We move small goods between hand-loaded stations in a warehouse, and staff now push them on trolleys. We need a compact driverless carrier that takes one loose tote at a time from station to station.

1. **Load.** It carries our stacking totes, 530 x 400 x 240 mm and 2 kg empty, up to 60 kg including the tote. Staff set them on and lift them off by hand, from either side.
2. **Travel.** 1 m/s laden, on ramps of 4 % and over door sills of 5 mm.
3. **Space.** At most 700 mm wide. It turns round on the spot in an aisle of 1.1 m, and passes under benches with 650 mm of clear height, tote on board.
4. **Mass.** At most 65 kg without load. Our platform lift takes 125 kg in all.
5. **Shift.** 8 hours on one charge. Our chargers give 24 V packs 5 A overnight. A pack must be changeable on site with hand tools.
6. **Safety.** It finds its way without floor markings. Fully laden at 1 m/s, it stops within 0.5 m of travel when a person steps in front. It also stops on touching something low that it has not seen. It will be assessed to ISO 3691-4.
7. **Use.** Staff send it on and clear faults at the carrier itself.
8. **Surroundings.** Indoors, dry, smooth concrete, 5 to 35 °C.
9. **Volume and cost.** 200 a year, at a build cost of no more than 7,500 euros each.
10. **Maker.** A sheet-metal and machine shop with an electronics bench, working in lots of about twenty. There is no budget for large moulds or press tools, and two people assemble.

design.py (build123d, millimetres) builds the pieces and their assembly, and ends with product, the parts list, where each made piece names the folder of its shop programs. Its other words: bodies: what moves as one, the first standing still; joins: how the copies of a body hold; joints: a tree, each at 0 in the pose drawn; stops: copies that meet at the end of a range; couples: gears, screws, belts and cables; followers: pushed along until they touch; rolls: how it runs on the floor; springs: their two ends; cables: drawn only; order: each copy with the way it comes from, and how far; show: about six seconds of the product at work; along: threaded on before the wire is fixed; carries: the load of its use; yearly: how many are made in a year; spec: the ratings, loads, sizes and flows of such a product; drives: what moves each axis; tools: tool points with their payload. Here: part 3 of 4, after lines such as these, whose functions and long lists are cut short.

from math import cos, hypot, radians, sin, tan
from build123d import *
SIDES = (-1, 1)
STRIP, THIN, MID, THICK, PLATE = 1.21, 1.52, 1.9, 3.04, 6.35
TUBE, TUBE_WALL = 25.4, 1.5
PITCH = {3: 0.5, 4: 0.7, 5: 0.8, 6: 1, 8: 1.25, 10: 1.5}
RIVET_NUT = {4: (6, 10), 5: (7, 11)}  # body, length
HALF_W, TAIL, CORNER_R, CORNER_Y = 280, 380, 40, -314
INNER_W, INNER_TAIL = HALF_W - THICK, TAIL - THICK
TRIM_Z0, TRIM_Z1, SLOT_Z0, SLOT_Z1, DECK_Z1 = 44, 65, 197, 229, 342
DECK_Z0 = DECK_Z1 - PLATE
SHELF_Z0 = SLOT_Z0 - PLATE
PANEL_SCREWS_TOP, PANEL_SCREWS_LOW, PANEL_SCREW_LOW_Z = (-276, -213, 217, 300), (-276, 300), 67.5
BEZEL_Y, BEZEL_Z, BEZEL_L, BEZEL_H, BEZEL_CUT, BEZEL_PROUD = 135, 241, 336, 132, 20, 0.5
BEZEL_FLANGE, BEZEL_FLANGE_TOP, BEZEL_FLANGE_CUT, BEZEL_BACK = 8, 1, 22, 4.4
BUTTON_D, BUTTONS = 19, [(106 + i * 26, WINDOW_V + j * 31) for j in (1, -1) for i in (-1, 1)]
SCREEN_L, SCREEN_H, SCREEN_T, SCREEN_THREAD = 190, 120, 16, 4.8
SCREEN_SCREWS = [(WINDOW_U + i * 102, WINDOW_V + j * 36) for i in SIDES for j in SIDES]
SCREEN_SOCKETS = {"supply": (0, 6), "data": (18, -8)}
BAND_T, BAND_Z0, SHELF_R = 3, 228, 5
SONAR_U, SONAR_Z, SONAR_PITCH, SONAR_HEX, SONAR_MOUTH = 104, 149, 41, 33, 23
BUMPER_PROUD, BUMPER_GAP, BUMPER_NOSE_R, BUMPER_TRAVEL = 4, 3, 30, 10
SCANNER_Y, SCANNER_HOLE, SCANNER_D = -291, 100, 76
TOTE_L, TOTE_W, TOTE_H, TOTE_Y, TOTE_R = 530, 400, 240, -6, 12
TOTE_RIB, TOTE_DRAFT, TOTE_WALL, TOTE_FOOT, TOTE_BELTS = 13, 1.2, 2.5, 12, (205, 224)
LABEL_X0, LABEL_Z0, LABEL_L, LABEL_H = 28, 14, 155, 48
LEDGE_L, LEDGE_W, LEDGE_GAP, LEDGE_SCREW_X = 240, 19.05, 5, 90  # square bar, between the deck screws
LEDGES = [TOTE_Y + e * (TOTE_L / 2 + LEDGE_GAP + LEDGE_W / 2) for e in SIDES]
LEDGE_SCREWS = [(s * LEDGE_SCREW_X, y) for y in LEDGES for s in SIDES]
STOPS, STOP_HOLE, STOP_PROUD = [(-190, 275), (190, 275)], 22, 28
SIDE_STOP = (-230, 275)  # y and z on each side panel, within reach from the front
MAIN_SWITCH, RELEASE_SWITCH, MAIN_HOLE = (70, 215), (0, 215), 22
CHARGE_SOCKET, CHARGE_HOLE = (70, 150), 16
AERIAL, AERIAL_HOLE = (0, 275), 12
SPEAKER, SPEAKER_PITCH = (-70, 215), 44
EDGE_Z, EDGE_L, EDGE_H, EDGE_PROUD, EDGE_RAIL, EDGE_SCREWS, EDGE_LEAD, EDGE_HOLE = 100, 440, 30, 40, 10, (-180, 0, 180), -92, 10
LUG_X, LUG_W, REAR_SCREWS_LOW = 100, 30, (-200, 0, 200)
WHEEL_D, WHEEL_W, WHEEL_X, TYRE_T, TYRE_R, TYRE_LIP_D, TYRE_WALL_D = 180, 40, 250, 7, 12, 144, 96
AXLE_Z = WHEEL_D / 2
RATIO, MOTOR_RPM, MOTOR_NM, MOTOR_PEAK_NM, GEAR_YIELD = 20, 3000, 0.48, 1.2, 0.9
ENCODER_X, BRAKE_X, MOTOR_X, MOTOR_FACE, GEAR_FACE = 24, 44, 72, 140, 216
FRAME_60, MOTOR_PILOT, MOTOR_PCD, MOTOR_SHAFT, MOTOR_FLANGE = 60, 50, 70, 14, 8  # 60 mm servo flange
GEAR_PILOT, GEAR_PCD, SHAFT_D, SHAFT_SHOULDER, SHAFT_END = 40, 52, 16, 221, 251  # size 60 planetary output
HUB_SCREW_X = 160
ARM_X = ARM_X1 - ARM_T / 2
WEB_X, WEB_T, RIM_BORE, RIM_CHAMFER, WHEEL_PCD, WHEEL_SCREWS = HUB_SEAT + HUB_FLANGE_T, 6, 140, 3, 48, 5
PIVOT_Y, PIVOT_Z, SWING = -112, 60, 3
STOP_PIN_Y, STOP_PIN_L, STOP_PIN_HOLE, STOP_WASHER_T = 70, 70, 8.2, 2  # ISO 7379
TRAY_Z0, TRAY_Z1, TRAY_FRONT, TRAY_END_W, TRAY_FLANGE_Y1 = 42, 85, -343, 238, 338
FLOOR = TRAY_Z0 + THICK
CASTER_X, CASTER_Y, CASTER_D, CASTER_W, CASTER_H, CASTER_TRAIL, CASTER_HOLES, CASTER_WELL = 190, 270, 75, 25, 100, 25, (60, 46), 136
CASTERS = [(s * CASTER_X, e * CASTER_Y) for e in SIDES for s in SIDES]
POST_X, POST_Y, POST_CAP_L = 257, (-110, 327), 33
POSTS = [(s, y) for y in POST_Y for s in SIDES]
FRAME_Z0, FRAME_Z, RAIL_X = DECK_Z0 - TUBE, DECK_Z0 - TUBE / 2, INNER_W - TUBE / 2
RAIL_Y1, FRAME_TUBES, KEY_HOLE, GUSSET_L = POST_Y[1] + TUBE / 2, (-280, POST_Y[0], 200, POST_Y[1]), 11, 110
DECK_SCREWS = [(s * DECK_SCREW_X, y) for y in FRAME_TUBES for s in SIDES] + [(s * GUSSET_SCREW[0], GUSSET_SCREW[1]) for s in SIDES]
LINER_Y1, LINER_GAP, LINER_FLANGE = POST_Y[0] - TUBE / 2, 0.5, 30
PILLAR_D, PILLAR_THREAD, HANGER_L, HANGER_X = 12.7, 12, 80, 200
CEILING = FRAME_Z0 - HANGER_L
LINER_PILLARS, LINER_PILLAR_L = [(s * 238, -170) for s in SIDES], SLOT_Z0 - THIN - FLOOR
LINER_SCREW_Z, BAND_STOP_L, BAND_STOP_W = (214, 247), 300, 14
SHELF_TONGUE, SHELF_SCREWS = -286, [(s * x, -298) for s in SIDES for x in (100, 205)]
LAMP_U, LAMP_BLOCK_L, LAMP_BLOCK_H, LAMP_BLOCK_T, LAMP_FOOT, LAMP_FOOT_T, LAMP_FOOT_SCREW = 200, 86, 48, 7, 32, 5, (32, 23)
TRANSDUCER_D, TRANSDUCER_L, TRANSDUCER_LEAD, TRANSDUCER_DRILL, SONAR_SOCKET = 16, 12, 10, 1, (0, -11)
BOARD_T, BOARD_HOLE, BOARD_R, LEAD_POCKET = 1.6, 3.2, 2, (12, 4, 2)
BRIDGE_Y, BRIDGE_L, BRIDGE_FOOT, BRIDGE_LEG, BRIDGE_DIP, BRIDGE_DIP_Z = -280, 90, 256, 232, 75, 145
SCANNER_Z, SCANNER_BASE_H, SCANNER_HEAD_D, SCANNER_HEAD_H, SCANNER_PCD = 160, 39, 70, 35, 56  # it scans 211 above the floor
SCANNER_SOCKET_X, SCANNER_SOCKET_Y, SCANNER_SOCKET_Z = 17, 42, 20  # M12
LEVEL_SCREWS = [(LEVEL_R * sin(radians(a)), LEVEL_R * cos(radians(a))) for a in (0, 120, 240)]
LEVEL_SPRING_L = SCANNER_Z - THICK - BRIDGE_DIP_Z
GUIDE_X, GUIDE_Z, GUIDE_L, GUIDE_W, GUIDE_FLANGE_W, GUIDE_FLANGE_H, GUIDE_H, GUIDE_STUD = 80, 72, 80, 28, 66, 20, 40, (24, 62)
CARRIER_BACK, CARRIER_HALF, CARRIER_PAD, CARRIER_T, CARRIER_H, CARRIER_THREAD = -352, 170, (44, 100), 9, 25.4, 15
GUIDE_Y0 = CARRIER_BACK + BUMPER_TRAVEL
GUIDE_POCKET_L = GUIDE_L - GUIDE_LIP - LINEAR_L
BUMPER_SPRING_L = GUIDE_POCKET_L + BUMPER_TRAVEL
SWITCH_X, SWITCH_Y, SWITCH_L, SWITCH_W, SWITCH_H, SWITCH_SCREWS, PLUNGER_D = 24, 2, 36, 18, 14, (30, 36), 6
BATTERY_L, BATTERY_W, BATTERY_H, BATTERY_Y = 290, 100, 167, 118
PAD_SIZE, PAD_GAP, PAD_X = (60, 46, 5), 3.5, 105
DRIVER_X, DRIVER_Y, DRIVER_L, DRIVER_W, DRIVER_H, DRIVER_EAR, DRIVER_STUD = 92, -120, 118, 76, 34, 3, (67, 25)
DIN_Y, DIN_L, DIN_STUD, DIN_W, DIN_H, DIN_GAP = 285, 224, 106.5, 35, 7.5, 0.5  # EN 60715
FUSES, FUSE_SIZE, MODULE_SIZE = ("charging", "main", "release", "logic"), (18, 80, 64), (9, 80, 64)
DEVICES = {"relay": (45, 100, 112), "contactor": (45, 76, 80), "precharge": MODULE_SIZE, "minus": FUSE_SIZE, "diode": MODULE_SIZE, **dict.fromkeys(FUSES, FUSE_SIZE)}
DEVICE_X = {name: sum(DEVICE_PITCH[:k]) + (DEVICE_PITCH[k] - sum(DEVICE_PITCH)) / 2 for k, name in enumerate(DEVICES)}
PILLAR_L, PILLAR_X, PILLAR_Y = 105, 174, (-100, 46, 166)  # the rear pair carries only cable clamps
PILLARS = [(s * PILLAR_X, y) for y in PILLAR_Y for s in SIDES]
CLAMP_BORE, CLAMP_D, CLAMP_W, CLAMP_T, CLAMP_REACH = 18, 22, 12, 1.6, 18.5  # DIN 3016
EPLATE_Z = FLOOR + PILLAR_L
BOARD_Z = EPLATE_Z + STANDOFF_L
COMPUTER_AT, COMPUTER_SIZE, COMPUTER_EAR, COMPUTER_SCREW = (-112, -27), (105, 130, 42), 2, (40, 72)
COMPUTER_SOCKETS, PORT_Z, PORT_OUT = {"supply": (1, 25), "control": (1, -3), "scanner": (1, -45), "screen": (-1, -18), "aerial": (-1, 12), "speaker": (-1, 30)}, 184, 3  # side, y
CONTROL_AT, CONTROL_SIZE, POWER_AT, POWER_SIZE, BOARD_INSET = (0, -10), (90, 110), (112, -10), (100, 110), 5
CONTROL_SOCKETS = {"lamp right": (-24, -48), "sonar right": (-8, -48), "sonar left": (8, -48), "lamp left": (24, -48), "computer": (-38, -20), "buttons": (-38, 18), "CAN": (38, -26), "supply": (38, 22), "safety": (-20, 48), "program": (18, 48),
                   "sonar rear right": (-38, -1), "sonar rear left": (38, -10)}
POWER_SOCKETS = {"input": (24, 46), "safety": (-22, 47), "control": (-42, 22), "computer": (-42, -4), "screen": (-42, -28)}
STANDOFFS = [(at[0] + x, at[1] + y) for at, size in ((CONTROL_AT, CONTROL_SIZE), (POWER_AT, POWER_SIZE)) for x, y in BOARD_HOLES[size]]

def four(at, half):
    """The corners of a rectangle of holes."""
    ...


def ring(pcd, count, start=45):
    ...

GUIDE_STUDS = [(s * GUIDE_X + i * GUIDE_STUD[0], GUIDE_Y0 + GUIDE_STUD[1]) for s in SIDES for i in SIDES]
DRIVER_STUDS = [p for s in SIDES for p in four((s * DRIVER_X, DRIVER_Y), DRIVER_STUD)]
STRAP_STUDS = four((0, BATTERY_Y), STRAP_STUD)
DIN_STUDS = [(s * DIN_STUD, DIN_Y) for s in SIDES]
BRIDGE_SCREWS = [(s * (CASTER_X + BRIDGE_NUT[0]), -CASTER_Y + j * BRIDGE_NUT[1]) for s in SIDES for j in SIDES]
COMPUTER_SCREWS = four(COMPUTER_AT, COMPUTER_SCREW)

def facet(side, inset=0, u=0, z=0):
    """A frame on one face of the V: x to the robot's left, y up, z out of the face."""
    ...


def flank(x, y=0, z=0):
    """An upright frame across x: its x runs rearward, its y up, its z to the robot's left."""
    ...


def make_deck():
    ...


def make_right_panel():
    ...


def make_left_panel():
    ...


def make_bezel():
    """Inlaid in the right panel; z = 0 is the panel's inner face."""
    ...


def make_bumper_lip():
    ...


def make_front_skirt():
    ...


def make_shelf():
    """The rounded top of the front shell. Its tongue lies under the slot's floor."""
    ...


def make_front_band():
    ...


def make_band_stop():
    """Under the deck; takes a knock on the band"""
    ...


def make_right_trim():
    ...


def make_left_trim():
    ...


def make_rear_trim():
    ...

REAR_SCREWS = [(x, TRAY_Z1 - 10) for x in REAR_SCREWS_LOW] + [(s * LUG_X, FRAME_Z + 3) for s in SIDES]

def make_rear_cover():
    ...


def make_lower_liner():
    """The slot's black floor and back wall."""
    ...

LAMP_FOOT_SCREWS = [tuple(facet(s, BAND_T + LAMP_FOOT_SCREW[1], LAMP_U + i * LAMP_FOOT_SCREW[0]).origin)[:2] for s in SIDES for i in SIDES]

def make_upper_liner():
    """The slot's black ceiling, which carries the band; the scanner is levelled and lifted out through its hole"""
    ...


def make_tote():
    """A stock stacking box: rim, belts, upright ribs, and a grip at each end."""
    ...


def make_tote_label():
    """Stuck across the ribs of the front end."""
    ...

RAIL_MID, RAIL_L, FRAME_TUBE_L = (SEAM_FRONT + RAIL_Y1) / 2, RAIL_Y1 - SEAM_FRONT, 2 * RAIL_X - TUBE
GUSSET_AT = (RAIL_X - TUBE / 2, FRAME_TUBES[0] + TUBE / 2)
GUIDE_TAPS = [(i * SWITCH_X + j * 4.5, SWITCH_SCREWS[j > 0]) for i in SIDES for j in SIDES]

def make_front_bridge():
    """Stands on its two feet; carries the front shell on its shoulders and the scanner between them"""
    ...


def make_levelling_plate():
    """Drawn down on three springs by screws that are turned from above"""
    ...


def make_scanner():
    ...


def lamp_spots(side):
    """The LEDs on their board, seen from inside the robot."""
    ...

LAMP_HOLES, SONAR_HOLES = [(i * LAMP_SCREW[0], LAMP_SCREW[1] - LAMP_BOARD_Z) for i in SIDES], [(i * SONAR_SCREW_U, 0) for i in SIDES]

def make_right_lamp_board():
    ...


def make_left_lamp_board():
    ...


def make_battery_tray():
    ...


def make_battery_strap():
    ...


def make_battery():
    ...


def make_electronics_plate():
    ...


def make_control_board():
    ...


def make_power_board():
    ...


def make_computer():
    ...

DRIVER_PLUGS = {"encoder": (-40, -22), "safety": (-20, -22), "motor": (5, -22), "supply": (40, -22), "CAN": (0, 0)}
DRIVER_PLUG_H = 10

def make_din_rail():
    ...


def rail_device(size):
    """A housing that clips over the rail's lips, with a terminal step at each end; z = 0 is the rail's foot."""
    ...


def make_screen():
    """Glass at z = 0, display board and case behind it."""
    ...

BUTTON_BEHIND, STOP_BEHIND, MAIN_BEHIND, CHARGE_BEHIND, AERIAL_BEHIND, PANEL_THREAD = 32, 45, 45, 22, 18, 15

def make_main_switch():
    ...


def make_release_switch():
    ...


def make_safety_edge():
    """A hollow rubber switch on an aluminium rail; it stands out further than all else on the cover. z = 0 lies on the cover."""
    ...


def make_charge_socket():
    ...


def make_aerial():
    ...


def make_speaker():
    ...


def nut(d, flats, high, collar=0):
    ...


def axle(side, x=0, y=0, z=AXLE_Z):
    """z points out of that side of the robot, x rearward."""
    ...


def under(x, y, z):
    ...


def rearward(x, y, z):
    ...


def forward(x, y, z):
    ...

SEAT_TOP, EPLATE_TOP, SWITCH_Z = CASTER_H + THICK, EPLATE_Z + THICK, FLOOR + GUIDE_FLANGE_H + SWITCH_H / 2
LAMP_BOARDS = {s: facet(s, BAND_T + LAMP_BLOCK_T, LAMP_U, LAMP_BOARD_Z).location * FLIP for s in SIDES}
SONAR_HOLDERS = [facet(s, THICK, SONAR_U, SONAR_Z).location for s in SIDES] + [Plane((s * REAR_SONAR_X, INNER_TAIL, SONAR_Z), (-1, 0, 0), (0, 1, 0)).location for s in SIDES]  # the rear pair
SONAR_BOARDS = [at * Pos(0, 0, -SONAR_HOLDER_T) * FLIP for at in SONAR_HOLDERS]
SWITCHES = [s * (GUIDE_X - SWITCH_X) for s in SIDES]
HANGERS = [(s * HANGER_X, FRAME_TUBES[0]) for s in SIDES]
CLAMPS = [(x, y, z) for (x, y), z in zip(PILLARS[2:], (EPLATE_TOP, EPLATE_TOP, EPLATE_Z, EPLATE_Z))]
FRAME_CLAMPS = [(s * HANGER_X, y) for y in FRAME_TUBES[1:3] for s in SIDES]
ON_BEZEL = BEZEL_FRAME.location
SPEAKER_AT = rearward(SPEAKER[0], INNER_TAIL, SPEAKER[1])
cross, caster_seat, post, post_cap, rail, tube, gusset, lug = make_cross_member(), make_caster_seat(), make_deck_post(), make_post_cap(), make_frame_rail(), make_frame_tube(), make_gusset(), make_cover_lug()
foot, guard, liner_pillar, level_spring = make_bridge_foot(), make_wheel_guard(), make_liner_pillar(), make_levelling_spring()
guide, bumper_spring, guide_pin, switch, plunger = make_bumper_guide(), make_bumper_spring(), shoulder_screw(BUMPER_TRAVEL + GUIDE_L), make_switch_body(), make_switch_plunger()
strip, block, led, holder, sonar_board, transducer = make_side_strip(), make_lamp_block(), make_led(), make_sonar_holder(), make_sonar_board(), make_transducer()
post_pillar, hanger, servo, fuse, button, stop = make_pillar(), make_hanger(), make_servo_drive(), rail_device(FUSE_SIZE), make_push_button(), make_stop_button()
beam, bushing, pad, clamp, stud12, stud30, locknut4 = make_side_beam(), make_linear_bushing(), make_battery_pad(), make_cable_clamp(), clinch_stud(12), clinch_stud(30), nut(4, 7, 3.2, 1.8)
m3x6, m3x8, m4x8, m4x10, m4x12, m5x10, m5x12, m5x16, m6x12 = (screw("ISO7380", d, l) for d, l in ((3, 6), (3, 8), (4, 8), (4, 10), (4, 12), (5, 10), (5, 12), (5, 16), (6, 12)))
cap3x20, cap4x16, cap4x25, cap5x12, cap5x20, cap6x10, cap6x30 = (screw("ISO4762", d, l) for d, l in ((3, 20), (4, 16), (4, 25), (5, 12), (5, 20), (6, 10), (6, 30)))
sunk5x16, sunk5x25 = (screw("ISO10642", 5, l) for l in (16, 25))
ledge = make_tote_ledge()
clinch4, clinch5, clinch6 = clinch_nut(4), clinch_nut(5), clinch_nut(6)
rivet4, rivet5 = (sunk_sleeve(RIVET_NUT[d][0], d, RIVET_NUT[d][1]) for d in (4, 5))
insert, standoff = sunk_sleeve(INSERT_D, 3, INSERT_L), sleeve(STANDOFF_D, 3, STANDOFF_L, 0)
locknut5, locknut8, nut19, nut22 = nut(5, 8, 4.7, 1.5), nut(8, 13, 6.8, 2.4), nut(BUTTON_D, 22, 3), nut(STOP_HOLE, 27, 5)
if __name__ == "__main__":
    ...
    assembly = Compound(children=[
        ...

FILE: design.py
        Location() * make_bumper_lip(),  # Bumper lip-1
        *[Location((s * GUIDE_X, GUIDE_Y0, FLOOR)) * guide for s in SIDES],  # Bumper guide
        *[rearward(s * GUIDE_X, GUIDE_Y0 + GUIDE_POCKET_L, GUIDE_Z) * bushing for s in SIDES],  # Linear bushing
        *[rearward(s * GUIDE_X, CARRIER_BACK, GUIDE_Z) * bumper_spring for s in SIDES],  # Bumper spring
        *[rearward(s * GUIDE_X, CARRIER_BACK, GUIDE_Z) * guide_pin for s in SIDES],  # Guide pin
        *[Location((x, GUIDE_Y0, SWITCH_Z)) * switch for x in SWITCHES],  # Bumper switch
        *[rearward(x, CARRIER_BACK, SWITCH_Z) * plunger for x in SWITCHES],  # Switch plunger
        *[Location((x + SWITCH_X + u, GUIDE_Y0 + v, SWITCH_Z + SWITCH_H / 2)) * cap3x20 for x in SWITCHES for u, v in GUIDE_TAPS[:2]],  # Switch screw
        *[Location((x, y, FLOOR + GUIDE_FLANGE_H)) * locknut4 for x, y in GUIDE_STUDS],  # Guide nut
        *[Location((s * DRIVER_X, DRIVER_Y, FLOOR)) * servo for s in SIDES],  # Servo drive
        *[Location((x, y, FLOOR + DRIVER_EAR)) * locknut4 for x, y in DRIVER_STUDS],  # Drive nut
        Location((0, DIN_Y, FLOOR)) * make_din_rail(),  # DIN rail-1
        *[Location((DEVICE_X[name], DIN_Y, FLOOR)) * fuse for name in FUSES],  # Fuse holder
        Location((DEVICE_X["contactor"], DIN_Y, FLOOR)) * rail_device(DEVICES["contactor"]),  # Contactor-1
        Location((DEVICE_X["relay"], DIN_Y, FLOOR)) * rail_device(DEVICES["relay"]),  # Safety relay-1
        Location((DEVICE_X["precharge"], DIN_Y, FLOOR)) * rail_device(DEVICES["precharge"]),  # Precharge resistor-1
        Location((DEVICE_X["minus"], DIN_Y, FLOOR)) * rail_device(DEVICES["minus"]),  # Minus terminal-1
        Location((DEVICE_X["diode"], DIN_Y, FLOOR)) * rail_device(DEVICES["diode"]),  # Charging diode-1
        *[Location((x, y, FLOOR + 1)) * locknut4 for x, y in DIN_STUDS],  # Rail nut
        Location((0, BATTERY_Y, FLOOR)) * make_battery_tray(),  # Battery tray-1
        Location((0, BATTERY_Y, FLOOR + THIN)) * make_battery(),  # Battery-1
        Location((0, BATTERY_Y, FLOOR + THIN)) * make_battery_strap(),  # Battery strap-1
        *[Location((x, y, FLOOR + 2 * THIN)) * locknut4 for x, y in STRAP_STUDS],  # Strap nut
        *[Location((s * PAD_X, BATTERY_Y, FLOOR + THIN + BATTERY_H + PAD_GAP - PAD_SIZE[2])) * pad for s in SIDES],  # Battery pad
        *[Location((x, y, FLOOR)) * post_pillar for x, y in PILLARS],  # Pillar
        *[Location((x, y, FLOOR)) * liner_pillar for x, y in LINER_PILLARS],  # Liner pillar
        *[under(x, y, TRAY_Z0) * m5x12 for x, y in PILLARS + LINER_PILLARS],  # Pillar screw
        *[Location((x, y, EPLATE_TOP)) * m5x12 for x, y in PILLARS[:2]],  # Plate screw
        *[Location((x, y, z), (0, 0, 180 * (x < 0))) * clamp for x, y, z in CLAMPS],  # Cable clamp
        *[Location((x, y, z + CLAMP_T)) * m5x12 for x, y, z in CLAMPS],  # Clamp screw
        Location((0, 0, EPLATE_Z)) * make_electronics_plate(),  # Electronics plate-1
        *[Location((x, y, EPLATE_Z)) * standoff for x, y in STANDOFFS],  # Standoff
        *[under(x, y, EPLATE_Z) * clinch4 for x, y in COMPUTER_SCREWS],  # Computer nut
        Location((*COMPUTER_AT, EPLATE_TOP)) * make_computer(),  # Navigation computer-1
        *[Location((x, y, EPLATE_TOP + COMPUTER_EAR)) * m4x8 for x, y in COMPUTER_SCREWS],  # Computer screw
        Location((*CONTROL_AT, BOARD_Z)) * make_control_board(),  # Control board-1
        Location((*POWER_AT, BOARD_Z)) * make_power_board(),  # Power board-1
        *[Location((x, y, BOARD_Z + BOARD_T)) * m3x6 for x, y in STANDOFFS],  # Board screw
        Location() * make_front_bridge(),  # Front bridge-1
        *[under(x, y, SHELF_Z0 - MID) * clinch4 for x, y in SHELF_SCREWS],  # Shelf nut
        *[under(x, SCANNER_Y + y, BRIDGE_DIP_Z - MID) * clinch4 for x, y in LEVEL_SCREWS],  # Levelling nut
        *[Location((x, y, SEAT_TOP + MID)) * m5x10 for x, y in BRIDGE_SCREWS],  # Bridge screw
        Location((0, SCANNER_Y, SCANNER_Z)) * make_levelling_plate(),  # Levelling plate-1
        *[Location((x, SCANNER_Y + y, BRIDGE_DIP_Z)) * level_spring for x, y in LEVEL_SCREWS],  # Levelling spring
        *[Location((x, SCANNER_Y + y, SCANNER_Z)) * cap4x25 for x, y in LEVEL_SCREWS],  # Levelling screw
        Location((0, SCANNER_Y, SCANNER_Z)) * make_scanner(),  # Laser scanner-1
        *[under(x, SCANNER_Y + y, SCANNER_Z - THICK) * m3x8 for x, y in ring(SCANNER_PCD, 4)],  # Scanner screw
        Location() * make_front_skirt(),  # Front skirt-1
        Location((0, 0, SHELF_Z0)) * make_shelf(),  # Shelf-1
        *[at * holder for at in SONAR_HOLDERS],  # Sonar holder
        *[at * Pos(x, y) * insert for at in SONAR_BOARDS for x, y in SONAR_HOLES],  # Sonar insert
        *[at * sonar_board for at in SONAR_BOARDS],  # Sonar board
        *[at * under(i * SONAR_PITCH / 2, 0, 0) * transducer for at in SONAR_BOARDS for i in SIDES],  # Transducer
        *[at * Pos(x, y, BOARD_T) * m3x6 for at in SONAR_BOARDS for x, y in SONAR_HOLES],  # Sonar screw
        Location() * make_lower_liner(),  # Lower liner-1
        *[Location((x, y, SLOT_Z0)) * m4x12 for x, y in SHELF_SCREWS],  # Shelf screw
        *[Location((x, y, SLOT_Z0)) * m5x12 for x, y in LINER_PILLARS],  # Slot screw
        *[forward(s * POST_X, LINER_Y1 - THIN, z) * m4x12 for z in LINER_SCREW_Z for s in SIDES],  # Liner screw
        *[Location((s * RAIL_X, RAIL_MID, FRAME_Z)) * rail for s in SIDES],  # Frame rail
        *[Location((0, y, FRAME_Z)) * tube for y in FRAME_TUBES],  # Frame tube
        *[Location((s * GUSSET_AT[0], GUSSET_AT[1], DECK_Z0 - THICK / 2), (0, 180 * (s > 0), 0)) * gusset for s in SIDES],  # Gusset
        *[Location((s * LUG_X, INNER_TAIL, FRAME_Z0)) * lug for s in SIDES],  # Cover lug
        *[Location((x, y, DECK_Z0)) * rivet5 for x, y in DECK_SCREWS[:-2]],  # Deck nut
        *[under(x, y, DECK_Z0 - THICK) * clinch5 for x, y in DECK_SCREWS[-2:]],  # Gusset nut
        *[axle(s, INNER_W, y, FRAME_Z) * rivet4 for s in SIDES for y in PANEL_SCREWS_TOP],  # Panel nut
        *[Location((s * RAIL_X, y, FRAME_Z0 + TUBE_WALL)) * cap6x10 for s, y in POSTS],  # Frame screw
        *[Location((x, y, CEILING)) * hanger for x, y in HANGERS],  # Hanger
        *[place(x, y, z) * m5x12 for place, z in ((under, CEILING - THIN), (Pos, FRAME_Z0 + TUBE_WALL)) for x, y in HANGERS],  # Hanger screw
        *[Location((x, y, FRAME_Z0), (0, 180, 180 * (x < 0))) * clamp for x, y in FRAME_CLAMPS],  # Frame clamp
        *[Location((x, y, FRAME_Z0 + TUBE_WALL)) * m5x12 for x, y in FRAME_CLAMPS],  # Frame clamp screw
        *[under(x, y, FRAME_Z0 - CLAMP_T) * locknut5 for x, y in FRAME_CLAMPS],  # Frame clamp nut
        Location() * make_upper_liner(),  # Upper liner-1
        *[under(x, y, CEILING - THIN) * clinch4 for x, y in LAMP_FOOT_SCREWS],  # Block nut
        Location() * make_front_band(),  # Front band-1
        *[facet(s, BAND_T, LAMP_U, CEILING).location * block for s in SIDES],  # Lamp block
        *[LAMP_BOARDS[s] * Pos(x, y) * insert for s in SIDES for x, y in LAMP_HOLES],  # Lamp insert
        LAMP_BOARDS[-1] * make_right_lamp_board(),  # Right lamp board-1
        LAMP_BOARDS[1] * make_left_lamp_board(),  # Left lamp board-1
        *[LAMP_BOARDS[s] * under(x, y, -2) * led for s in SIDES for x, y in lamp_spots(s)],  # LED
        *[LAMP_BOARDS[s] * Pos(x, y, BOARD_T) * m3x6 for s in SIDES for x, y in LAMP_HOLES],  # Lamp screw
        *[Location((x, y, CEILING + LAMP_FOOT_T)) * m4x10 for x, y in LAMP_FOOT_SCREWS],  # Block screw
        Location() * make_right_trim(),  # Right trim-1
        Location() * make_left_trim(),  # Left trim-1
        Location() * make_rear_trim(),  # Rear trim-1
        flank(-HALF_W).location * make_right_panel(),  # Right panel-1

        flank(INNER_W).location * make_left_panel(),  # Left panel-1
        *[flank(x).location * strip for x in (-HALF_W - STRIP, HALF_W)],  # Side strip
        ON_BEZEL * make_bezel(),  # Bezel-1
        ON_BEZEL * Pos(0, 0, -BEZEL_BACK) * make_screen(),  # Touch screen-1
        *[ON_BEZEL * under(u, v, -BEZEL_BACK - 2) * m3x6 for u, v in SCREEN_SCREWS],  # Screen screw
        *[ON_BEZEL * Pos(u, v, THICK + BEZEL_PROUD) * button for u, v in BUTTONS],  # Push button
        *[ON_BEZEL * under(u, v, -BEZEL_BACK) * nut19 for u, v in BUTTONS],  # Button nut
        *[axle(s, HALF_W, y, z) * m4x12 for s in SIDES for ys, z in ((PANEL_SCREWS_TOP, FRAME_Z), (PANEL_SCREWS_LOW, PANEL_SCREW_LOW_Z)) for y in ys],  # Panel screw
        Location() * make_rear_cover(),  # Rear cover-1
        *[at * stop for at in (*[rearward(x, TAIL, z) for x, z in STOPS], axle(1, HALF_W, *SIDE_STOP), axle(-1, HALF_W, *SIDE_STOP))],  # Stop button
        rearward(MAIN_SWITCH[0], TAIL, MAIN_SWITCH[1]) * make_main_switch(),  # Main switch-1
        rearward(RELEASE_SWITCH[0], TAIL, RELEASE_SWITCH[1]) * make_release_switch(),  # Release switch-1
        *[at * nut22 for at in (*[forward(x, INNER_TAIL, z) for x, z in (*STOPS, MAIN_SWITCH, RELEASE_SWITCH)], axle(-1, -INNER_W, *SIDE_STOP), axle(1, -INNER_W, *SIDE_STOP))],  # Switch nut
        rearward(0, TAIL, EDGE_Z) * make_safety_edge(),  # Safety edge-1
        *[forward(x, INNER_TAIL, EDGE_Z) * m4x12 for x in EDGE_SCREWS],  # Edge screw
        rearward(CHARGE_SOCKET[0], TAIL, CHARGE_SOCKET[1]) * make_charge_socket(),  # Charging socket-1
        forward(CHARGE_SOCKET[0], INNER_TAIL, CHARGE_SOCKET[1]) * nut(CHARGE_HOLE, 19, 3),  # Socket nut-1
        rearward(AERIAL[0], TAIL, AERIAL[1]) * make_aerial(),  # Aerial-1
        forward(AERIAL[0], INNER_TAIL, AERIAL[1]) * nut(AERIAL_HOLE, 18, 6),  # Aerial nut-1
        SPEAKER_AT * make_speaker(),  # Speaker-1
        *[SPEAKER_AT * Pos(x, y, THICK) * m3x8 for x, y in four((0, 0), (SPEAKER_PITCH / 2, SPEAKER_PITCH / 2))],  # Speaker screw
        *[rearward(x, TAIL, z) * m4x12 for x, z in REAR_SCREWS],  # Cover screw
        Location((0, 0, DECK_Z0)) * make_deck(),  # Deck-1
        Location((0, 0, DECK_Z0 - PLATE)) * make_band_stop(),  # Band stop-1
        *[Location((x, y, DECK_Z1)) * sunk5x16 for x, y in DECK_SCREWS],  # Deck screw
        *[Location((0, y, DECK_Z1)) * ledge for y in LEDGES],  # Tote ledge
        *[Location((x, y, DECK_Z1 + LEDGE_W)) * sunk5x25 for x, y in LEDGE_SCREWS],  # Ledge screw
        Location((0, TOTE_Y, DECK_Z1)) * make_tote(),  # Tote-1
        Location((LABEL_X0, TOTE_Y - TOTE_L / 2 + (TOTE_H - LABEL_Z0) * tan(radians(TOTE_DRAFT)), DECK_Z1 + LABEL_Z0), (TOTE_DRAFT, 0, 0)) * make_tote_label(),  # Tote label-1
    ])


# ---------------------------------------------------------------- product

GREY, PALE, BLACK, FRAME_GREY = "#5d605c paint", "#aeb2ae paint", "#121214 paint", "#33363a paint"
SHEET_AL, BAR_AL, SHEET_STEEL, TUBE_STEEL, BAR_STEEL = "aluminium 5052-H32", "aluminium 6061-T6", "steel DC01", "mild steel S235", "free-cutting steel 11SMnPb30"
NAMES, ARMS = ("right", "left"), ("Right swing arm-1", "Left swing arm-1")
CORNERS = ("front right", "front left", "rear right", "rear left")
X, Y, Z = (1, 0, 0), (0, 1, 0), (0, 0, 1)


def copies(name, last, first=1):
    return [f"{name}-{k}" for k in range(first, last + 1)]


def share(name, each, k):
    """The copies of side k (1 or 2), which has so many of them."""
    return copies(name, each * k, each * (k - 1) + 1)


def thread(d, start, end, male=False, pitch=None):
    return {"male": male, "d": d, "pitch": pitch or PITCH[d], "from": list(start), "to": list(end)}


def unit(name, finish, grams, material, **more):
    return {"bought": name, "finish": finish, "material": material, "grams": grams, **more}


def panel_thread(d, pitch=1):
    return [thread(d, (0, 0, 0), (0, 0, -PANEL_THREAD), True, pitch)]


MADE = {
    (TUBE_STEEL, FRAME_GREY): ("Base tray", "Side beam", "Cross member", "Caster seat", "Bridge foot", "Deck post", "Post cap", "Frame rail", "Frame tube", "Gusset", "Cover lug"),
    (SHEET_STEEL, "zinc steel"): ("Front bridge",),
    (SHEET_AL, GREY): ("Right panel", "Left panel", "Rear cover", "Front skirt", "Bumper bar"),
    (BAR_AL, GREY): ("Shelf",),
    (SHEET_AL, PALE): ("Right trim", "Left trim", "Rear trim", "Bumper lip"),
    (SHEET_AL, BLACK): ("Lower liner", "Upper liner"),
    (SHEET_AL, "aluminium"): ("Side strip", "Electronics plate", "Levelling plate", "Band stop", "Wheel guard", "Battery tray", "Battery strap"),
    (BAR_AL, "aluminium"): ("Deck", "Tote ledge", "Bezel", "Right swing arm", "Left swing arm", "Caster shoe", "Pivot bracket", "Wheel rim", "Bumper carrier", "Bumper guide", "Pillar", "Liner pillar", "Hanger"),
    (BAR_STEEL, "zinc steel"): ("End washer",),
    ("steel C45", "blackened steel"): ("Wheel hub",),
    ("alloy steel 42CrMo4", "blackened steel"): ("Pivot pin",),
    ("spring steel", "steel"): ("Bumper spring", "Levelling spring"),
    ("acetal (POM)", "white plastic"): ("Droop spacer",),
    ("foam", "black rubber"): ("Battery pad",),
    ("rubber NR", "black rubber"): ("Buffer",),
    ("TPU", "#a3a79f plastic"): ("Tyre",),
    ("acrylic", "#0c0c12 plastic"): ("Front band",),
    ("ABS", "black plastic"): ("Lamp block", "Sonar holder"),
    ("FR4", "green plastic"): ("Control board", "Power board", "Right lamp board", "Left lamp board", "Sonar board"),
}
STANDARD = {
    "ISO7380 M3x6": ("Board screw", "Sonar screw", "Lamp screw", "Screen screw"), "ISO7380 M3x8": ("Scanner screw", "Speaker screw"),
    "ISO7380 M4x8": ("Computer screw",), "ISO7380 M4x10": ("Block screw",), "ISO7380 M4x12": ("Shelf screw", "Liner screw", "Panel screw", "Cover screw", "Guard screw", "Edge screw"),
    "ISO7380 M5x10": ("Bridge screw",), "ISO7380 M5x12": ("Pillar screw", "Plate screw", "Clamp screw", "Frame clamp screw", "Hanger screw", "Slot screw"), "ISO7380 M5x16": ("Bracket screw",),
    "ISO7380 M6x12": ("Beam screw", "Caster screw", "Wheel screw"),
    "ISO4762 M3x20": ("Switch screw",), "ISO4762 M4x16": ("Motor screw",), "ISO4762 M4x25": ("Levelling screw",), "ISO4762 M5x12": ("End screw",), "ISO4762 M5x20": ("Gearbox screw",),
    "ISO4762 M6x10": ("Frame screw",), "ISO4762 M6x30": ("Shoe screw",), "ISO10642 M5x16": ("Deck screw",), "ISO10642 M5x25": ("Ledge screw",), "ISO4026 M5x8": ("Hub screw",),
    "STUD M4x12": ("Tray stud",), "STUD M4x30": ("Guide stud",), "ISO10511 M4": ("Guide nut", "Drive nut", "Rail nut", "Strap nut", "Guard nut"), "ISO7040 M5": ("Frame clamp nut",), "ISO7040 M8": ("Stop nut",),
    "ISO4035 M12": ("Aerial nut",), "ISO7089 M10": ("Stop washer",), "ISO2338 5x12": ("Bracket dowel",), "DIN6799 10": ("Pin clip",),
    "CLINCH M4": ("Computer nut", "Shelf nut", "Block nut", "Levelling nut"), "CLINCH M5": ("Bridge nut", "Gusset nut"), "CLINCH M6": ("Caster nut", "Beam nut"), "STANDOFF M3x10": ("Standoff",),
    "INSERT M3x4": ("Sonar insert", "Lamp insert"),
}
CASTER = "swivel caster 75 mm, 50 kg, double ball race"
GEARBOX = f"planetary gearbox size 60, two stages, {RATIO}:1, output bearings for 1500 N radial"
MOTOR = "brushless servo motor 24 V 150 W 3000 rpm, with spring-applied brake 1 N m and encoder 2500 lines"
TOTE = "stacking box 530 x 400 x 240 with paper label"
SWITCH = "plunger switch 24 V 3 A, two normally closed contacts, 11 mm travel"
pieces = {name: {"folder": name.lower().replace(" ", "_"), "material": material, "finish": finish} for (material, finish), names in MADE.items() for name in names}
pieces |= {name: {"bought": size} for size, names in STANDARD.items() for name in names}
pieces |= {name: {**pieces[name], "finish": "zinc steel"} for name in ("Panel screw", "Cover screw", "Deck screw", "Ledge screw")}
pieces |= {
    "Caster plate": unit(CASTER, "zinc steel", 200, "steel"), "Caster fork": unit(CASTER, "zinc steel", 210, "steel"), "Caster wheel": unit(CASTER, "#8c908c plastic", 140, "TPU"),
    "Gearbox case": unit(GEARBOX, "#2c2e31 paint", 760, "steel", threads=[thread(5, (x, y, GEAR_FACE), (x, y, GEAR_FACE - 13)) for x, y in ring(GEAR_PCD, 4)] + [thread(4, (x, y, MOTOR_FACE), (x, y, MOTOR_FACE + 12)) for x, y in ring(MOTOR_PCD, 4)]),
    "Gearbox input": unit(GEARBOX, "steel", 80, "steel", threads=[thread(5, (-15.4, 0, HUB_SCREW_X), (-MOTOR_SHAFT / 2, 0, HUB_SCREW_X))]),
    "Gearbox output": unit(GEARBOX, "steel", 260, "steel", threads=[thread(5, (0, 0, SHAFT_END), (0, 0, SHAFT_END - 13))]),
    "Motor stator": unit(MOTOR, BLACK, 720, "aluminium"), "Motor rotor": unit(MOTOR, "steel", 280, "steel"),
    "Brake body": unit(MOTOR, "#55585c paint", 300, "steel"), "Brake disc": unit(MOTOR, "#8a6a3a plastic", 35, "steel"),
    "Encoder body": unit(MOTOR, "black plastic", 60, "PBT-GF30"), "Encoder disc": unit(MOTOR, "steel", 8, "steel"),
    "Shaft key": unit("parallel key DIN 6885 A 5 x 5 x 22", "steel", 4, "steel C45"),
    "Pivot bush": unit("flanged bush 12 x 14 x 10, PTFE-lined bronze", "bronze", 4, "phosphor bronze"),
    **{name: unit(f"shoulder screw ISO 7379 10 x {length} M8", "blackened steel", grams, "steel", threads=[thread(8, (0, 0, 0), (0, 0, -13), True)])
       for name, length, grams in (("Guide pin", BUMPER_TRAVEL + GUIDE_L, 68), ("Stop pin", STOP_PIN_L, 56))},
    "Linear bushing": unit("linear ball bushing LM10LUU, 10 x 19 x 55", "steel", 62, "steel"),
    **{name: unit(f"rubber-lined P-clip DIN 3016, {CLAMP_BORE} x {CLAMP_W}", "black rubber", 9, "steel") for name in ("Cable clamp", "Frame clamp")},
    "Bumper switch": unit(SWITCH, "black plastic", 18, "PBT-GF30"), "Switch plunger": unit(SWITCH, "red plastic", 1, "acetal (POM)"),
    "Servo drive": unit("servo drive 24 V 10 A, 25 A peak, CAN, with two-channel safe torque off, logic supply and encoder output", "#2a2d33 paint", 300, "aluminium"),
    "DIN rail": unit(f"top-hat rail EN 60715 35 x 7.5, {DIN_L} long", "zinc steel", 75, "steel"),
    "Fuse holder": unit("rail fuse holder 32 V with fuse 10 x 38 (main 30 A, charging 6 A, logic 4 A, brake release 2 A)", "white plastic", 60, "PA6 V0"),
    "Contactor": unit("contactor 2-pole 40 A DC with mirror contact, coil 24 V 3 W with suppressor", "#d8d8d2 plastic", 380, "PA6 V0"),
    "Safety relay": unit("configurable safety relay 24 V 3 W, two channels, with speed monitor, muting, contactor feedback and monitored reset", "yellow plastic", 240, "PA6 V0"),
    "Precharge resistor": unit("rail module with resistor 47 ohm 5 W and diode", "#d8d8d2 plastic", 25, "PA6 V0"),
    "Minus terminal": unit("rail distribution terminal 6 mm2, 41 A, eight ways", "#2a4fa8 plastic", 35, "PA6 V0"),
    "Charging diode": unit("rail module with ideal diode 40 V 10 A", "#d8d8d2 plastic", 25, "PA6 V0"),
    "Battery": unit("lithium battery pack 24 V 40 Ah with protection board, thermistor and handles", "#24508c plastic", 6700, "ABS V0"),
    "Navigation computer": unit("fanless computer 12 V 15 W with WLAN and speaker output", "#3a3d42 paint", 750, "aluminium"),
    "Laser scanner": unit("safety laser scanner 24 V 6 W, 270 degrees, two OSSD outputs, switched fields, Ethernet", "#151517 plastic", 500, "PC", threads=[thread(3, (x, y, 0), (x, y, 7)) for x, y in ring(SCANNER_PCD, 4)]),
    "Transducer": unit("ultrasonic transducer 40 kHz, 16 mm", "#2a2c2b plastic", 3, "aluminium"),
    "LED": unit("blue LED lamp 5 mm, 3 V 20 mA", "#2a3cff plastic", 0.3, "acrylic"),
    "Touch screen": unit("touch screen 8 inch 12 V 4 W with display board", "#1c2f66 plastic", 420, "glass"),
    "Push button": unit("push button 19 mm, stainless, 24 V 2 A", "stainless steel", 28, "stainless steel 304", threads=panel_thread(BUTTON_D)),
    "Button nut": unit("panel nut M19x1", "stainless steel", 3, "stainless steel 304", threads=[thread(BUTTON_D, (0, 0, 0), (0, 0, 3), pitch=1)]),
    "Stop button": unit("emergency stop button 22 mm, two normally closed contacts, 24 V 3 A", "red plastic", 45, "PA6 V0", threads=panel_thread(STOP_HOLE)),
    "Main switch": unit("rotary main switch 22 mm, 32 V 50 A", "black plastic", 80, "PA6 V0", threads=panel_thread(MAIN_HOLE)),
    "Release switch": unit("rotary changeover switch 22 mm, two poles and a signal contact, 24 V 3 A", "black plastic", 45, "PA6 V0", threads=panel_thread(MAIN_HOLE)),
    "Safety edge": unit(f"safety edge {EDGE_H} x {EDGE_PROUD} x {EDGE_L} on its rail, four wires, 20 mm overtravel", "black rubber", 290, "rubber EPDM", threads=[thread(4, (x, 0, 0), (x, 0, EDGE_RAIL)) for x in EDGE_SCREWS]),
    "Switch nut": unit("panel nut M22x1", "black plastic", 3, "PA6", threads=[thread(STOP_HOLE, (0, 0, 0), (0, 0, 5), pitch=1)]),
    "Charging socket": unit("charging socket GX16, 4 pins, 7 A", "chrome", 14, "zinc", threads=panel_thread(CHARGE_HOLE)),
    "Socket nut": unit("panel nut M16x1", "chrome", 2, "brass C360", threads=[thread(CHARGE_HOLE, (0, 0, 0), (0, 0, 3), pitch=1)]),
    "Aerial": unit("WLAN puck aerial with M12 stud", "black plastic", 40, "ABS", threads=panel_thread(AERIAL_HOLE, 1.75)),
    "Speaker": unit("speaker 50 mm, 8 ohm 3 W", "black plastic", 70, "steel", threads=[thread(3, (x, y, 0), (x, y, -5)) for x, y in four((0, 0), (SPEAKER_PITCH / 2, SPEAKER_PITCH / 2))]),
    # Rivet nuts are drawn without their thin head and the bulge behind the wall
    **{name: unit(f"rivet nut M{d}, flush head", "zinc steel", d - 3, "steel", threads=[thread(d, (0, 0, -4), (0, 0, -RIVET_NUT[d][1]))])
       for name, d in (("Post nut", 4), ("Guard rivet nut", 4), ("Panel nut", 4), ("Sill nut", 4), ("Cover nut", 4), ("Deck nut", 5))},
    "Tote": unit(TOTE, "#1f4ff5 plastic", 1900, "PP", prop=True),
    "Tote label": unit(TOTE, "#f3f2e4 plastic", 1, "card", prop=True),
}

bodies = {"chassis": ["Base tray-1"], "bumper": ["Bumper carrier-1", "Bumper bar-1", "Bumper lip-1", *copies("Guide pin", 2)]}
joints = [{"name": "bumper", "type": "slide", "on": "chassis", "moves": "bumper", "at": (0, CARRIER_BACK, GUIDE_Z), "axis": Y, "range": [0, BUMPER_TRAVEL]}]
stops = [{"joint": "bumper", "at": 0, "between": ["Guide pin-1", "Bumper guide-1"]}, {"joint": "bumper", "at": BUMPER_TRAVEL, "between": ["Bumper carrier-1", "Bumper guide-1"]}]
couples, followers, springs, drives = [], [], [], []
for k, (s, name) in enumerate(zip(SIDES, NAMES), 1):
    bodies[f"{name} arm"] = [ARMS[k - 1]] + [f"{n}-{k}" for n in ("Gearbox case", "Motor stator", "Brake body", "Encoder body", "Caster shoe", "Caster plate")]
    bodies[f"{name} arm"] += [copy for n, each in (("Pivot bush", 2), ("Motor screw", 4), ("Gearbox screw", 4), ("Shoe screw", 2), ("Caster screw", 4)) for copy in share(n, each, k)]
    bodies[f"{name} wheel"] = [f"{n}-{k}" for n in ("Wheel hub", "Gearbox output", "Shaft key", "End washer", "End screw", "Wheel rim", "Tyre")] + share("Wheel screw", WHEEL_SCREWS, k)
    bodies[f"{name} rotor"] = [f"{n}-{k}" for n in ("Motor rotor", "Gearbox input", "Hub screw", "Brake disc", "Encoder disc")]
    bodies[f"{name} plunger"] = [f"Switch plunger-{k}"]
    joints += [
        {"name": f"{name} suspension", "type": "hinge", "on": "chassis", "moves": f"{name} arm", "at": (s * ARM_X, PIVOT_Y, PIVOT_Z), "axis": X, "range": [-SWING, SWING], "holds_by": "load"},
        {"name": f"{name} wheel", "type": "hinge", "on": f"{name} arm", "moves": f"{name} wheel", "at": (s * WHEEL_X, 0, AXLE_Z), "axis": X},
        {"name": f"{name} rotor", "type": "hinge", "on": f"{name} arm", "moves": f"{name} rotor", "at": (s * MOTOR_FACE, 0, AXLE_Z), "axis": X},
        {"name": f"{name} plunger", "type": "slide", "on": "chassis", "moves": f"{name} plunger", "at": (SWITCHES[k - 1], GUIDE_Y0, SWITCH_Z), "axis": Y, "range": [0, BUMPER_TRAVEL + 0.5]},
    ]
    stops += [{"joint": f"{name} suspension", "at": -SWING, "between": [ARMS[k - 1], f"Buffer-{k}"]}, {"joint": f"{name} suspension", "at": SWING, "between": [ARMS[k - 1], f"Buffer-{k + 2}"]}]
    couples.append({"follows": f"{name} rotor", "drive": f"{name} wheel", "ratio": RATIO, "between": [f"Gearbox input-{k}", f"Gearbox output-{k}"], "unit": True})
    followers.append({"joint": f"{name} plunger", "between": [f"Switch plunger-{k}", "Bumper carrier-1"], "toward": -1})
    springs.append({"copy": f"Bumper spring-{k}", "from": ["bumper", (s * GUIDE_X, CARRIER_BACK, GUIDE_Z)], "to": ["chassis", (s * GUIDE_X, CARRIER_BACK + BUMPER_SPRING_L, GUIDE_Z)]})
    drives.append({"joint": f"{name} wheel", "by": [f"Motor stator-{k}", f"Motor rotor-{k}"], "rated": round(MOTOR_NM * RATIO * GEAR_YIELD, 1), "peak": round(MOTOR_PEAK_NM * RATIO * GEAR_YIELD, 1), "speed": MOTOR_RPM * 6 / RATIO, "brake": True})
springs += [{"copy": f"Levelling spring-{k}", "from": ["chassis", (x, SCANNER_Y + y, BRIDGE_DIP_Z)], "to": ["chassis", (x, SCANNER_Y + y, BRIDGE_DIP_Z + LEVEL_SPRING_L)]} for k, (x, y) in enumerate(LEVEL_SCREWS, 1)]
for k, ((x, y), name) in enumerate(zip(CASTERS, CORNERS), 1):
    bodies[f"{name} fork"], bodies[f"{name} caster wheel"] = [f"Caster fork-{k}"], [f"Caster wheel-{k}"]
    joints += [{"name": f"{name} swivel", "type": "hinge", "on": f"{NAMES[x > 0]} arm" if y < 0 else "chassis", "moves": f"{name} fork", "at": (x, y, CASTER_H - 10), "axis": Z},
               {"name": f"{name} caster wheel", "type": "hinge", "on": f"{name} fork", "moves": f"{name} caster wheel", "at": (x, y + CASTER_TRAIL, CASTER_D / 2), "axis": X}]


def joined(how, firsts, seconds):
    """Each of the first to its share of the second."""
    return [[a, seconds[k * len(seconds) // len(firsts)], how] for k, a in enumerate(firsts)]


SWITCHGEAR = ["Safety relay-1", "Contactor-1", "Precharge resistor-1", "Minus terminal-1", "Charging diode-1", *copies("Fuse holder", len(FUSES))]
joins = [
    # MIG fillets on the two steel frames, TIG on the front shell
    *joined("weld", copies("Cross member", 2) + copies("Caster seat", 2) + copies("Bridge foot", 2) + copies("Deck post", 4), ["Base tray-1"]), *joined("weld", copies("Post cap", 4), copies("Deck post", 4)),
    *[[t, r, "weld"] for t in copies("Frame tube", 4) for r in copies("Frame rail", 2)], *joined("weld", copies("Gusset", 2), copies("Frame rail", 2)), *joined("weld", copies("Gusset", 2), ["Frame tube-1"]),
    *joined("weld", copies("Cover lug", 2), ["Frame tube-4"]), ["Shelf-1", "Front skirt-1", "weld"],
    # Clinch parts and rivet nuts
    *joined("press", copies("Beam nut", 8) + copies("Tray stud", 16) + copies("Guide stud", 4), ["Base tray-1"]),
    *joined("crimp", copies("Sill nut", 4), copies("Side beam", 2)), *joined("crimp", copies("Cover nut", 3), ["Base tray-1"]), *joined("crimp", copies("Cover nut", 5, 4), copies("Cover lug", 2)),
    *joined("press", copies("Caster nut", 8), copies("Caster seat", 2)), *joined("press", copies("Bridge nut", 4), copies("Bridge foot", 2)), *joined("press", copies("Gusset nut", 2), copies("Gusset", 2)),
    *joined("press", copies("Standoff", 8) + copies("Computer nut", 4), ["Electronics plate-1"]), *joined("press", copies("Shelf nut", 4) + copies("Levelling nut", 3), ["Front bridge-1"]), *joined("press", copies("Block nut", 4), ["Upper liner-1"]),
    *joined("crimp", copies("Post nut", 4) + copies("Guard rivet nut", 2), copies("Deck post", 2) * 3), *joined("crimp", copies("Deck nut", 8), copies("Frame tube", 4)), *joined("crimp", copies("Panel nut", 8), copies("Frame rail", 2)),
    # The knurled inserts are melted in
    *joined("press", copies("Sonar insert", 8), copies("Sonar holder", 4)), *joined("press", copies("Lamp insert", 4), copies("Lamp block", 2)),
    # Drives. All screws of the drives, casters, beams and bumper take threadlocker, which no join names
    *joined("press", copies("Pivot bush", 4), ARMS), *joined("press", copies("Bracket dowel", 4), copies("Pivot bracket", 2)),
    *joined("overmould", copies("Tyre", 2), copies("Wheel rim", 2)), *joined("press", copies("Buffer", 4), copies("Stop pin", 2) * 2),
    # Acrylic adhesive on the skin
    *joined("glue", ["Bumper bar-1", "Bumper lip-1"], ["Bumper carrier-1"]), *joined("glue", ["Right trim-1", "Left trim-1", "Rear trim-1"], [*copies("Side beam", 2), "Base tray-1"]), *joined("glue", copies("Side strip", 2), ["Right panel-1", "Left panel-1"]),
    ["Bezel-1", "Right panel-1", "glue"], *joined("glue", copies("Sonar holder", 4), ["Front skirt-1", "Rear cover-1"]), *joined("glue", copies("Lamp block", 2), ["Front band-1"]), ["Band stop-1", "Deck-1", "glue"],
    # Retaining compound; self-adhesive foam
    *joined("glue", copies("Linear bushing", 2), copies("Bumper guide", 2)), *joined("glue", copies("Battery pad", 2), ["Battery strap-1"]),
    # Electrics
    *joined("solder", copies("LED", 12), ["Right lamp board-1", "Left lamp board-1"]), *joined("solder", copies("Transducer", 8), copies("Sonar board", 4)),
    *joined("snap", SWITCHGEAR, ["DIN rail-1"]),
    ["Tote-1", "Deck-1", "rests"],
]


def put(names, way=None, travel=30):
    names = [names] if isinstance(names, str) else names
    return {"put": names, "from": list(way), "travel": travel} if way else {"put": names}


def group(name, *steps):
    return {"group": name, "steps": list(steps)}


ABOVE, BELOW, FRONT, REAR, RIGHT, LEFT = Z, (0, 0, -1), (0, -1, 0), Y, (-1, 0, 0), X
BEHIND_FACET = {s: tuple(-facet(s).z_dir) for s in SIDES}


def caster_steps(k):
    return [put([f"Caster {n}-{k}" for n in ("plate", "fork", "wheel")], BELOW, 70), put(share("Caster screw", 4, k), BELOW, 70)]


def drive_steps(k, s, name):
    out, inward, bushes = (s, 0, 0), (-s, 0, 0), share("Pivot bush", 2, k)
    return [
        group(f"{name} tyre", put(f"Wheel rim-{k}"), {"put": [f"Tyre-{k}"], "in_place": "poured"}),  # injected round the primed rim
        group(f"{name} bracket", put(f"Pivot bracket-{k}"), put(share("Bracket dowel", 2, k), BELOW, 15)),
        group(f"{name} drive", put(ARMS[k - 1]), put(bushes[0], RIGHT, 15), put(bushes[1], LEFT, 15),
              put([f"Gearbox {n}-{k}" for n in ("case", "input", "output")], inward, 60), put(share("Gearbox screw", 4, k), out), put(f"Shaft key-{k}", REAR, 10),
              put(f"Wheel hub-{k}", out, 40), put(f"End washer-{k}", out), put(f"End screw-{k}", out),
              put([f"{n}-{k}" for n in ("Motor stator", "Motor rotor", "Brake body", "Brake disc", "Encoder body", "Encoder disc")], inward, 40), put(share("Motor screw", 4, k), inward, 20), put(f"Hub screw-{k}", FRONT),
              put(f"Caster shoe-{k}", BELOW), put(share("Shoe screw", 2, k), ABOVE, 35), *caster_steps(k),
              put(f"@{name} bracket", ABOVE, 70), put(f"Pivot pin-{k}", out, 70), put(share("Pin clip", 2, k), FRONT, 25), put(f"@{name} tyre", out, 50), put(share("Wheel screw", WHEEL_SCREWS, k), out)),
        put(f"@{name} drive", ABOVE, 330), put(share("Bracket screw", 4, k), BELOW),
        group(f"{name} stop", put(f"Stop pin-{k}"), put(f"Stop washer-{k}", BELOW, 90), put(f"Buffer-{k + 2}", BELOW, 90)), put(f"@{name} stop", ABOVE, 100), put(f"Stop nut-{k}", BELOW),
    ]


def board_steps(name, board, parts, seat, inserts, screws, back):
    return [group(f"{name} board", put(board), put(parts, tuple(-v for v in back), 10)), group(name, put(seat), put(inserts, back, 10), put(f"@{name} board", back, 20), put(screws, back, 10))]


order = [
    put("Base tray-1"), put(copies("Deck post", 4), ABOVE, 60), put(copies("Post cap", 4), ABOVE), put(copies("Caster seat", 2) + copies("Bridge foot", 2), ABOVE, 280), put(copies("Cross member", 2), ABOVE, 280),
    put(copies("Caster nut", 8) + copies("Beam nut", 8), ABOVE, 10), put(copies("Bridge nut", 4), BELOW, 70), put(copies("Post nut", 4), FRONT, 15), put(copies("Guard rivet nut", 2) + copies("Cover nut", 3), REAR, 15),
    put(copies("Tray stud", 16) + copies("Guide stud", 4), BELOW, 35),
    *caster_steps(3), *caster_steps(4), put(copies("Droop spacer", 2), ABOVE, 60), put(copies("Buffer", 2), ABOVE, 60),
    *[step for k, (s, name) in enumerate(zip(SIDES, NAMES), 1) for step in drive_steps(k, s, name)],
    *[step for k, (way, name) in enumerate(zip((RIGHT, LEFT), NAMES), 1) for step in (group(f"{name} beam", put(f"Side beam-{k}"), put(share("Sill nut", 2, k), way, 15)), put(f"@{name} beam", way, 45))],
    put(copies("Beam screw", 8), BELOW),
    {"put": copies("Wheel guard", 2), "path": [[0, 0, 15], [0, 5, 0], [0, 0, 280]]}, put(copies("Guard nut", 2), ABOVE), put(copies("Guard screw", 2), REAR),
    *[group(f"{name} guide", put(f"Bumper guide-{k}"), put(f"Linear bushing-{k}", FRONT, 80)) for k, name in enumerate(NAMES, 1)],
    group("bumper unit", put("Bumper carrier-1"), put("Bumper bar-1", FRONT), put("Bumper lip-1", FRONT), put(copies("Bumper spring", 2), REAR, 40), *[put(f"@{name} guide", REAR, 40) for name in NAMES], put(copies("Guide pin", 2), REAR, 110),
          *[put([f"Bumper switch-{k}", f"Switch plunger-{k}"], ABOVE) for k in (1, 2)], put(copies("Switch screw", 4), ABOVE)),
    put("@bumper unit", ABOVE, 80), put(copies("Guide nut", 4), ABOVE),
    put(copies("Servo drive", 2), ABOVE, 100), put(copies("Drive nut", 8), ABOVE),
    put("DIN rail-1", ABOVE, 100), put(copies("Rail nut", 2), ABOVE), put(SWITCHGEAR, ABOVE, 100),
    put("Battery tray-1", ABOVE, 160), put(copies("Pillar", 6) + copies("Liner pillar", 2), ABOVE, 100), put(copies("Pillar screw", 8), BELOW),
    group("electronics", put("Electronics plate-1"), put(copies("Standoff", 8) + copies("Computer nut", 4), BELOW, 15), put(["Navigation computer-1", "Control board-1", "Power board-1"], ABOVE), put(copies("Computer screw", 4) + copies("Board screw", 8), ABOVE)),
    put("@electronics", ABOVE, 180), put(copies("Cable clamp", 4), ABOVE), put(copies("Plate screw", 2) + copies("Clamp screw", 4), ABOVE),
    group("bridge", put("Front bridge-1"), put(copies("Shelf nut", 4) + copies("Levelling nut", 3), BELOW)),
    put("@bridge", ABOVE, 60), put(copies("Bridge screw", 4), ABOVE),
    *[step for k, (name, back) in enumerate(zip(CORNERS, (*BEHIND_FACET.values(), FRONT, FRONT)), 1)
      for step in board_steps(f"{name} sonar", f"Sonar board-{k}", share("Transducer", 2, k), f"Sonar holder-{k}", share("Sonar insert", 2, k), share("Sonar screw", 2, k), back)],
    group("front shell", put("Shelf-1"), put("Front skirt-1", BELOW), *[put(f"@front {name} sonar", BEHIND_FACET[s]) for s, name in zip(SIDES, NAMES)]),
    put("@front shell", ABOVE, 170), {"put": ["Lower liner-1"], "path": [[0, 0, 35], [0, -280, 0]]}, put(copies("Shelf screw", 4) + copies("Slot screw", 2), ABOVE), put(copies("Liner screw", 2), FRONT),
    group("ceiling", put("Upper liner-1"), put(copies("Block nut", 4), BELOW, 10), put(copies("Hanger", 2), ABOVE), put(copies("Hanger screw", 2), BELOW)),
    group("upper frame", put("Frame rail-1"), put(copies("Frame tube", 4), ABOVE), put("Frame rail-2", LEFT), put(copies("Gusset", 2), ABOVE), put(copies("Cover lug", 2), BELOW),
          put(copies("Deck nut", 8), ABOVE), put(copies("Gusset nut", 2), BELOW), put(copies("Cover nut", 5, 4), REAR, 15), put(share("Panel nut", 4, 1), RIGHT), put(share("Panel nut", 4, 2), LEFT),
          put(copies("Frame clamp screw", 4), ABOVE, 45), put(copies("Frame clamp", 4), BELOW), put(copies("Frame clamp nut", 4), BELOW), put("@ceiling", BELOW), put(copies("Hanger screw", 4, 3), ABOVE, 45)),
    {"put": ["@upper frame"], "path": [[0, -8, 0], [0, 0, 120]]}, put(copies("Frame screw", 4), ABOVE, 45), put(copies("Liner screw", 4, 3), FRONT),
    *[step for k, (s, name) in enumerate(zip(SIDES, NAMES), 1) for step in board_steps(f"{name} lamp", f"{name.title()} lamp board-1", share("LED", 6, k), f"Lamp block-{k}", share("Lamp insert", 2, k), share("Lamp screw", 2, k), BEHIND_FACET[s])],
    group("band", put("Front band-1"), *[put(f"@{name} lamp", BEHIND_FACET[s]) for s, name in zip(SIDES, NAMES)]),
    put("@band", FRONT, 110), put(copies("Block screw", 4), ABOVE, 15),
    put("Right trim-1", RIGHT, 90), put("Left trim-1", LEFT, 90), put("Rear trim-1", REAR, 70),
    group("right side", put("Right panel-1"), put("Side strip-1", RIGHT), put("Bezel-1", LEFT), put("Touch screen-1", LEFT), put(copies("Screen screw", 4), LEFT), put(copies("Push button", 4), RIGHT, 40), put(copies("Button nut", 4), LEFT),
          put("Stop button-4", RIGHT, 55), put("Switch nut-6", LEFT, 55)),
    put("@right side", RIGHT, 55), put(share("Panel screw", 6, 1), RIGHT),
    group("left side", put("Left panel-1"), put("Side strip-2", LEFT), put("Stop button-3", LEFT, 55), put("Switch nut-5", RIGHT, 55)), put("@left side", LEFT, 55), put(share("Panel screw", 6, 2), LEFT),
    group("rear", put("Rear cover-1"), put([*copies("Stop button", 2), "Main switch-1", "Release switch-1", "Charging socket-1", "Aerial-1", "Safety edge-1"], REAR, 55),
          put([*copies("Switch nut", 4), "Socket nut-1", "Aerial nut-1", "Speaker-1", *copies("Edge screw", 3)], FRONT, 55), put(copies("Speaker screw", 4), REAR), *[put(f"@rear {name} sonar", FRONT) for name in NAMES]),
    put("@rear", REAR, 80), put(copies("Cover screw", 5), REAR),
    # Scanner and pack go in last; they are changed the same way, with only the deck off.
    group("scanner", put("Levelling plate-1"), put("Laser scanner-1", ABOVE), put(copies("Scanner screw", 4), BELOW, 15)),
    put(copies("Levelling spring", 3), ABOVE, 200), {"put": ["@scanner"], "path": [[0, 0, 75.5], [0, 80, 0], [0, 0, 120]]}, put(copies("Levelling screw", 3), ABOVE, 200),
    group("strap", put("Battery strap-1"), put(copies("Battery pad", 2), BELOW, 182)),
    put("Battery-1", ABOVE, 300), put("@strap", ABOVE, 300), put(copies("Strap nut", 4), ABOVE, 300),
    group("top", put("Deck-1"), put("Band stop-1", BELOW), put(copies("Tote ledge", 2), ABOVE), put(copies("Ledge screw", 4), ABOVE)), put("@top", ABOVE), put(copies("Deck screw", 10), ABOVE),
    put(["Tote-1", "Tote label-1"], ABOVE),
]


def cable(d, finish, *corners, start="chassis"):
    """Straight runs between the corners, bent at 3.5 diameters."""
    points = [Vector(p) for p in corners]
    ways = [(b - a).normalized() for a, b in zip(points, points[1:])]
    through = [(points[0], ways[0])]
    for corner, before, after in zip(points[1:], ways, ways[1:]):
        back = 3.5 * d * tan(radians(before.get_angle(after) / 2))
        through += [(corner - before * back, before), (corner + after * back, after)]
    through.append((points[-1], ways[-1]))
    return {"d": d, "finish": finish, "through": [[start if k == 0 else "chassis", [round(v, 1) for v in p], [round(v, 3) for v in way]] for k, (p, way) in enumerate(through)]}


def over(d, finish, a, b, z, *between):
    """Up from a, along at the height z, and down to b."""
    return cable(d, finish, a, (a[0], a[1], z), *[(x, y, z) for x, y in between], (b[0], b[1], z), b)


def terminal(name, end, dx=0, dy=0):
    """On the front (-1) or rear (1) step of a rail device."""
    _, length, height = DEVICES[name]
    return (DEVICE_X[name] + dx, DIN_Y + end * (length / 2 - 9) + dy, FLOOR + height - 20)


LANES = {"middle": (0, 0), **dict(zip(("top", "upper inner", "inner", "lower inner", "lower outer", "outer", "upper outer"), ring(12.6, 7, 90)))}


def filled(corners, x, z):
    return [(x if p[0] is None else p[0], p[1], z if p[2] is None else p[2]) for p in corners]


def loom(d, finish, side, lane, front_y, front, rear_y, rear, start="chassis"):
    """Through both pillar clamps of one side, clear of the battery. front and rear are the corners beyond; None keeps the lane's x or z."""
    x = side * (PILLAR_X + CLAMP_REACH + LANES[lane][0])
    high, low = (z + CLAMP_D / 2 + LANES[lane][1] for z in (EPLATE_TOP, EPLATE_Z))
    return cable(d, finish, *filled(front, x, high), (x, front_y, high), (x, PILLAR_Y[1] + 20, high), (x, PILLAR_Y[2] - 20, low), (x, rear_y, low), *filled(rear, x, low), start=start)


def hung(side, lane, *corners):
    """Corners of a run through the clamps under the upper frame; None keeps the lane's x or z."""
    return filled(corners, side * (HANGER_X - CLAMP_REACH + LANES[lane][0]), FRAME_Z0 - CLAMP_D / 2 + LANES[lane][1])


def down_to(end, z=None):
    return [(end[0], end[1], z), end]


def up_from(end, z=None):
    return down_to(end, z)[::-1]


def socket(at, sockets, name):
    return (at[0] + sockets[name][0], at[1] + sockets[name][1], BOARD_Z + BOARD_T + SOCKET_H)


def control(name):
    return socket(CONTROL_AT, CONTROL_SOCKETS, name)


def power(name, dx=0, dz=0):
    return tuple(Vector(socket(POWER_AT, POWER_SOCKETS, name)) + (dx, 0, dz))


def port(name):
    side, y = COMPUTER_SOCKETS[name]
    return (COMPUTER_AT[0] + side * (COMPUTER_SIZE[0] / 2 + PORT_OUT), COMPUTER_AT[1] + y, PORT_Z)


def in_line(start, x):
    return [start, (x, *start[1:])]


def screen(name):
    u, v = SCREEN_SOCKETS[name]
    return (BEZEL_BACK + SCREEN_T + PORT_OUT - INNER_W, BEZEL_Y - u, BEZEL_Z + v)


def button_back(k, dy=0):
    return (BUTTON_BEHIND - HALF_W - BEZEL_PROUD, BEZEL_Y - BUTTONS[k][0] + dy, BEZEL_Z + BUTTONS[k][1])


def scanner_lead(side, y):
    return [(side * SCANNER_SOCKET_X, v, SCANNER_Z + SCANNER_SOCKET_Z) for v in (SCANNER_Y + SCANNER_SOCKET_Y, y)]


def sonar_lead(k, length):
    return [tuple((SONAR_BOARDS[k] * Pos(*SONAR_SOCKET, BOARD_T + h)).position) for h in (SOCKET_H, length)]


def servo_plug(s, name, dx=0, dy=0):
    return (s * (DRIVER_X + DRIVER_PLUGS[name][0]) + dx, DRIVER_Y + DRIVER_PLUGS[name][1] + dy, FLOOR + DRIVER_H + DRIVER_PLUG_H)


def motor_lead(s, at, z):
    """Forward from a plug of the motor and up; this loop takes the arm's swing."""
    return [(s * at[1], at[0], AXLE_Z), (s * at[1], -68, AXLE_Z), (s * at[1], -68, z)]
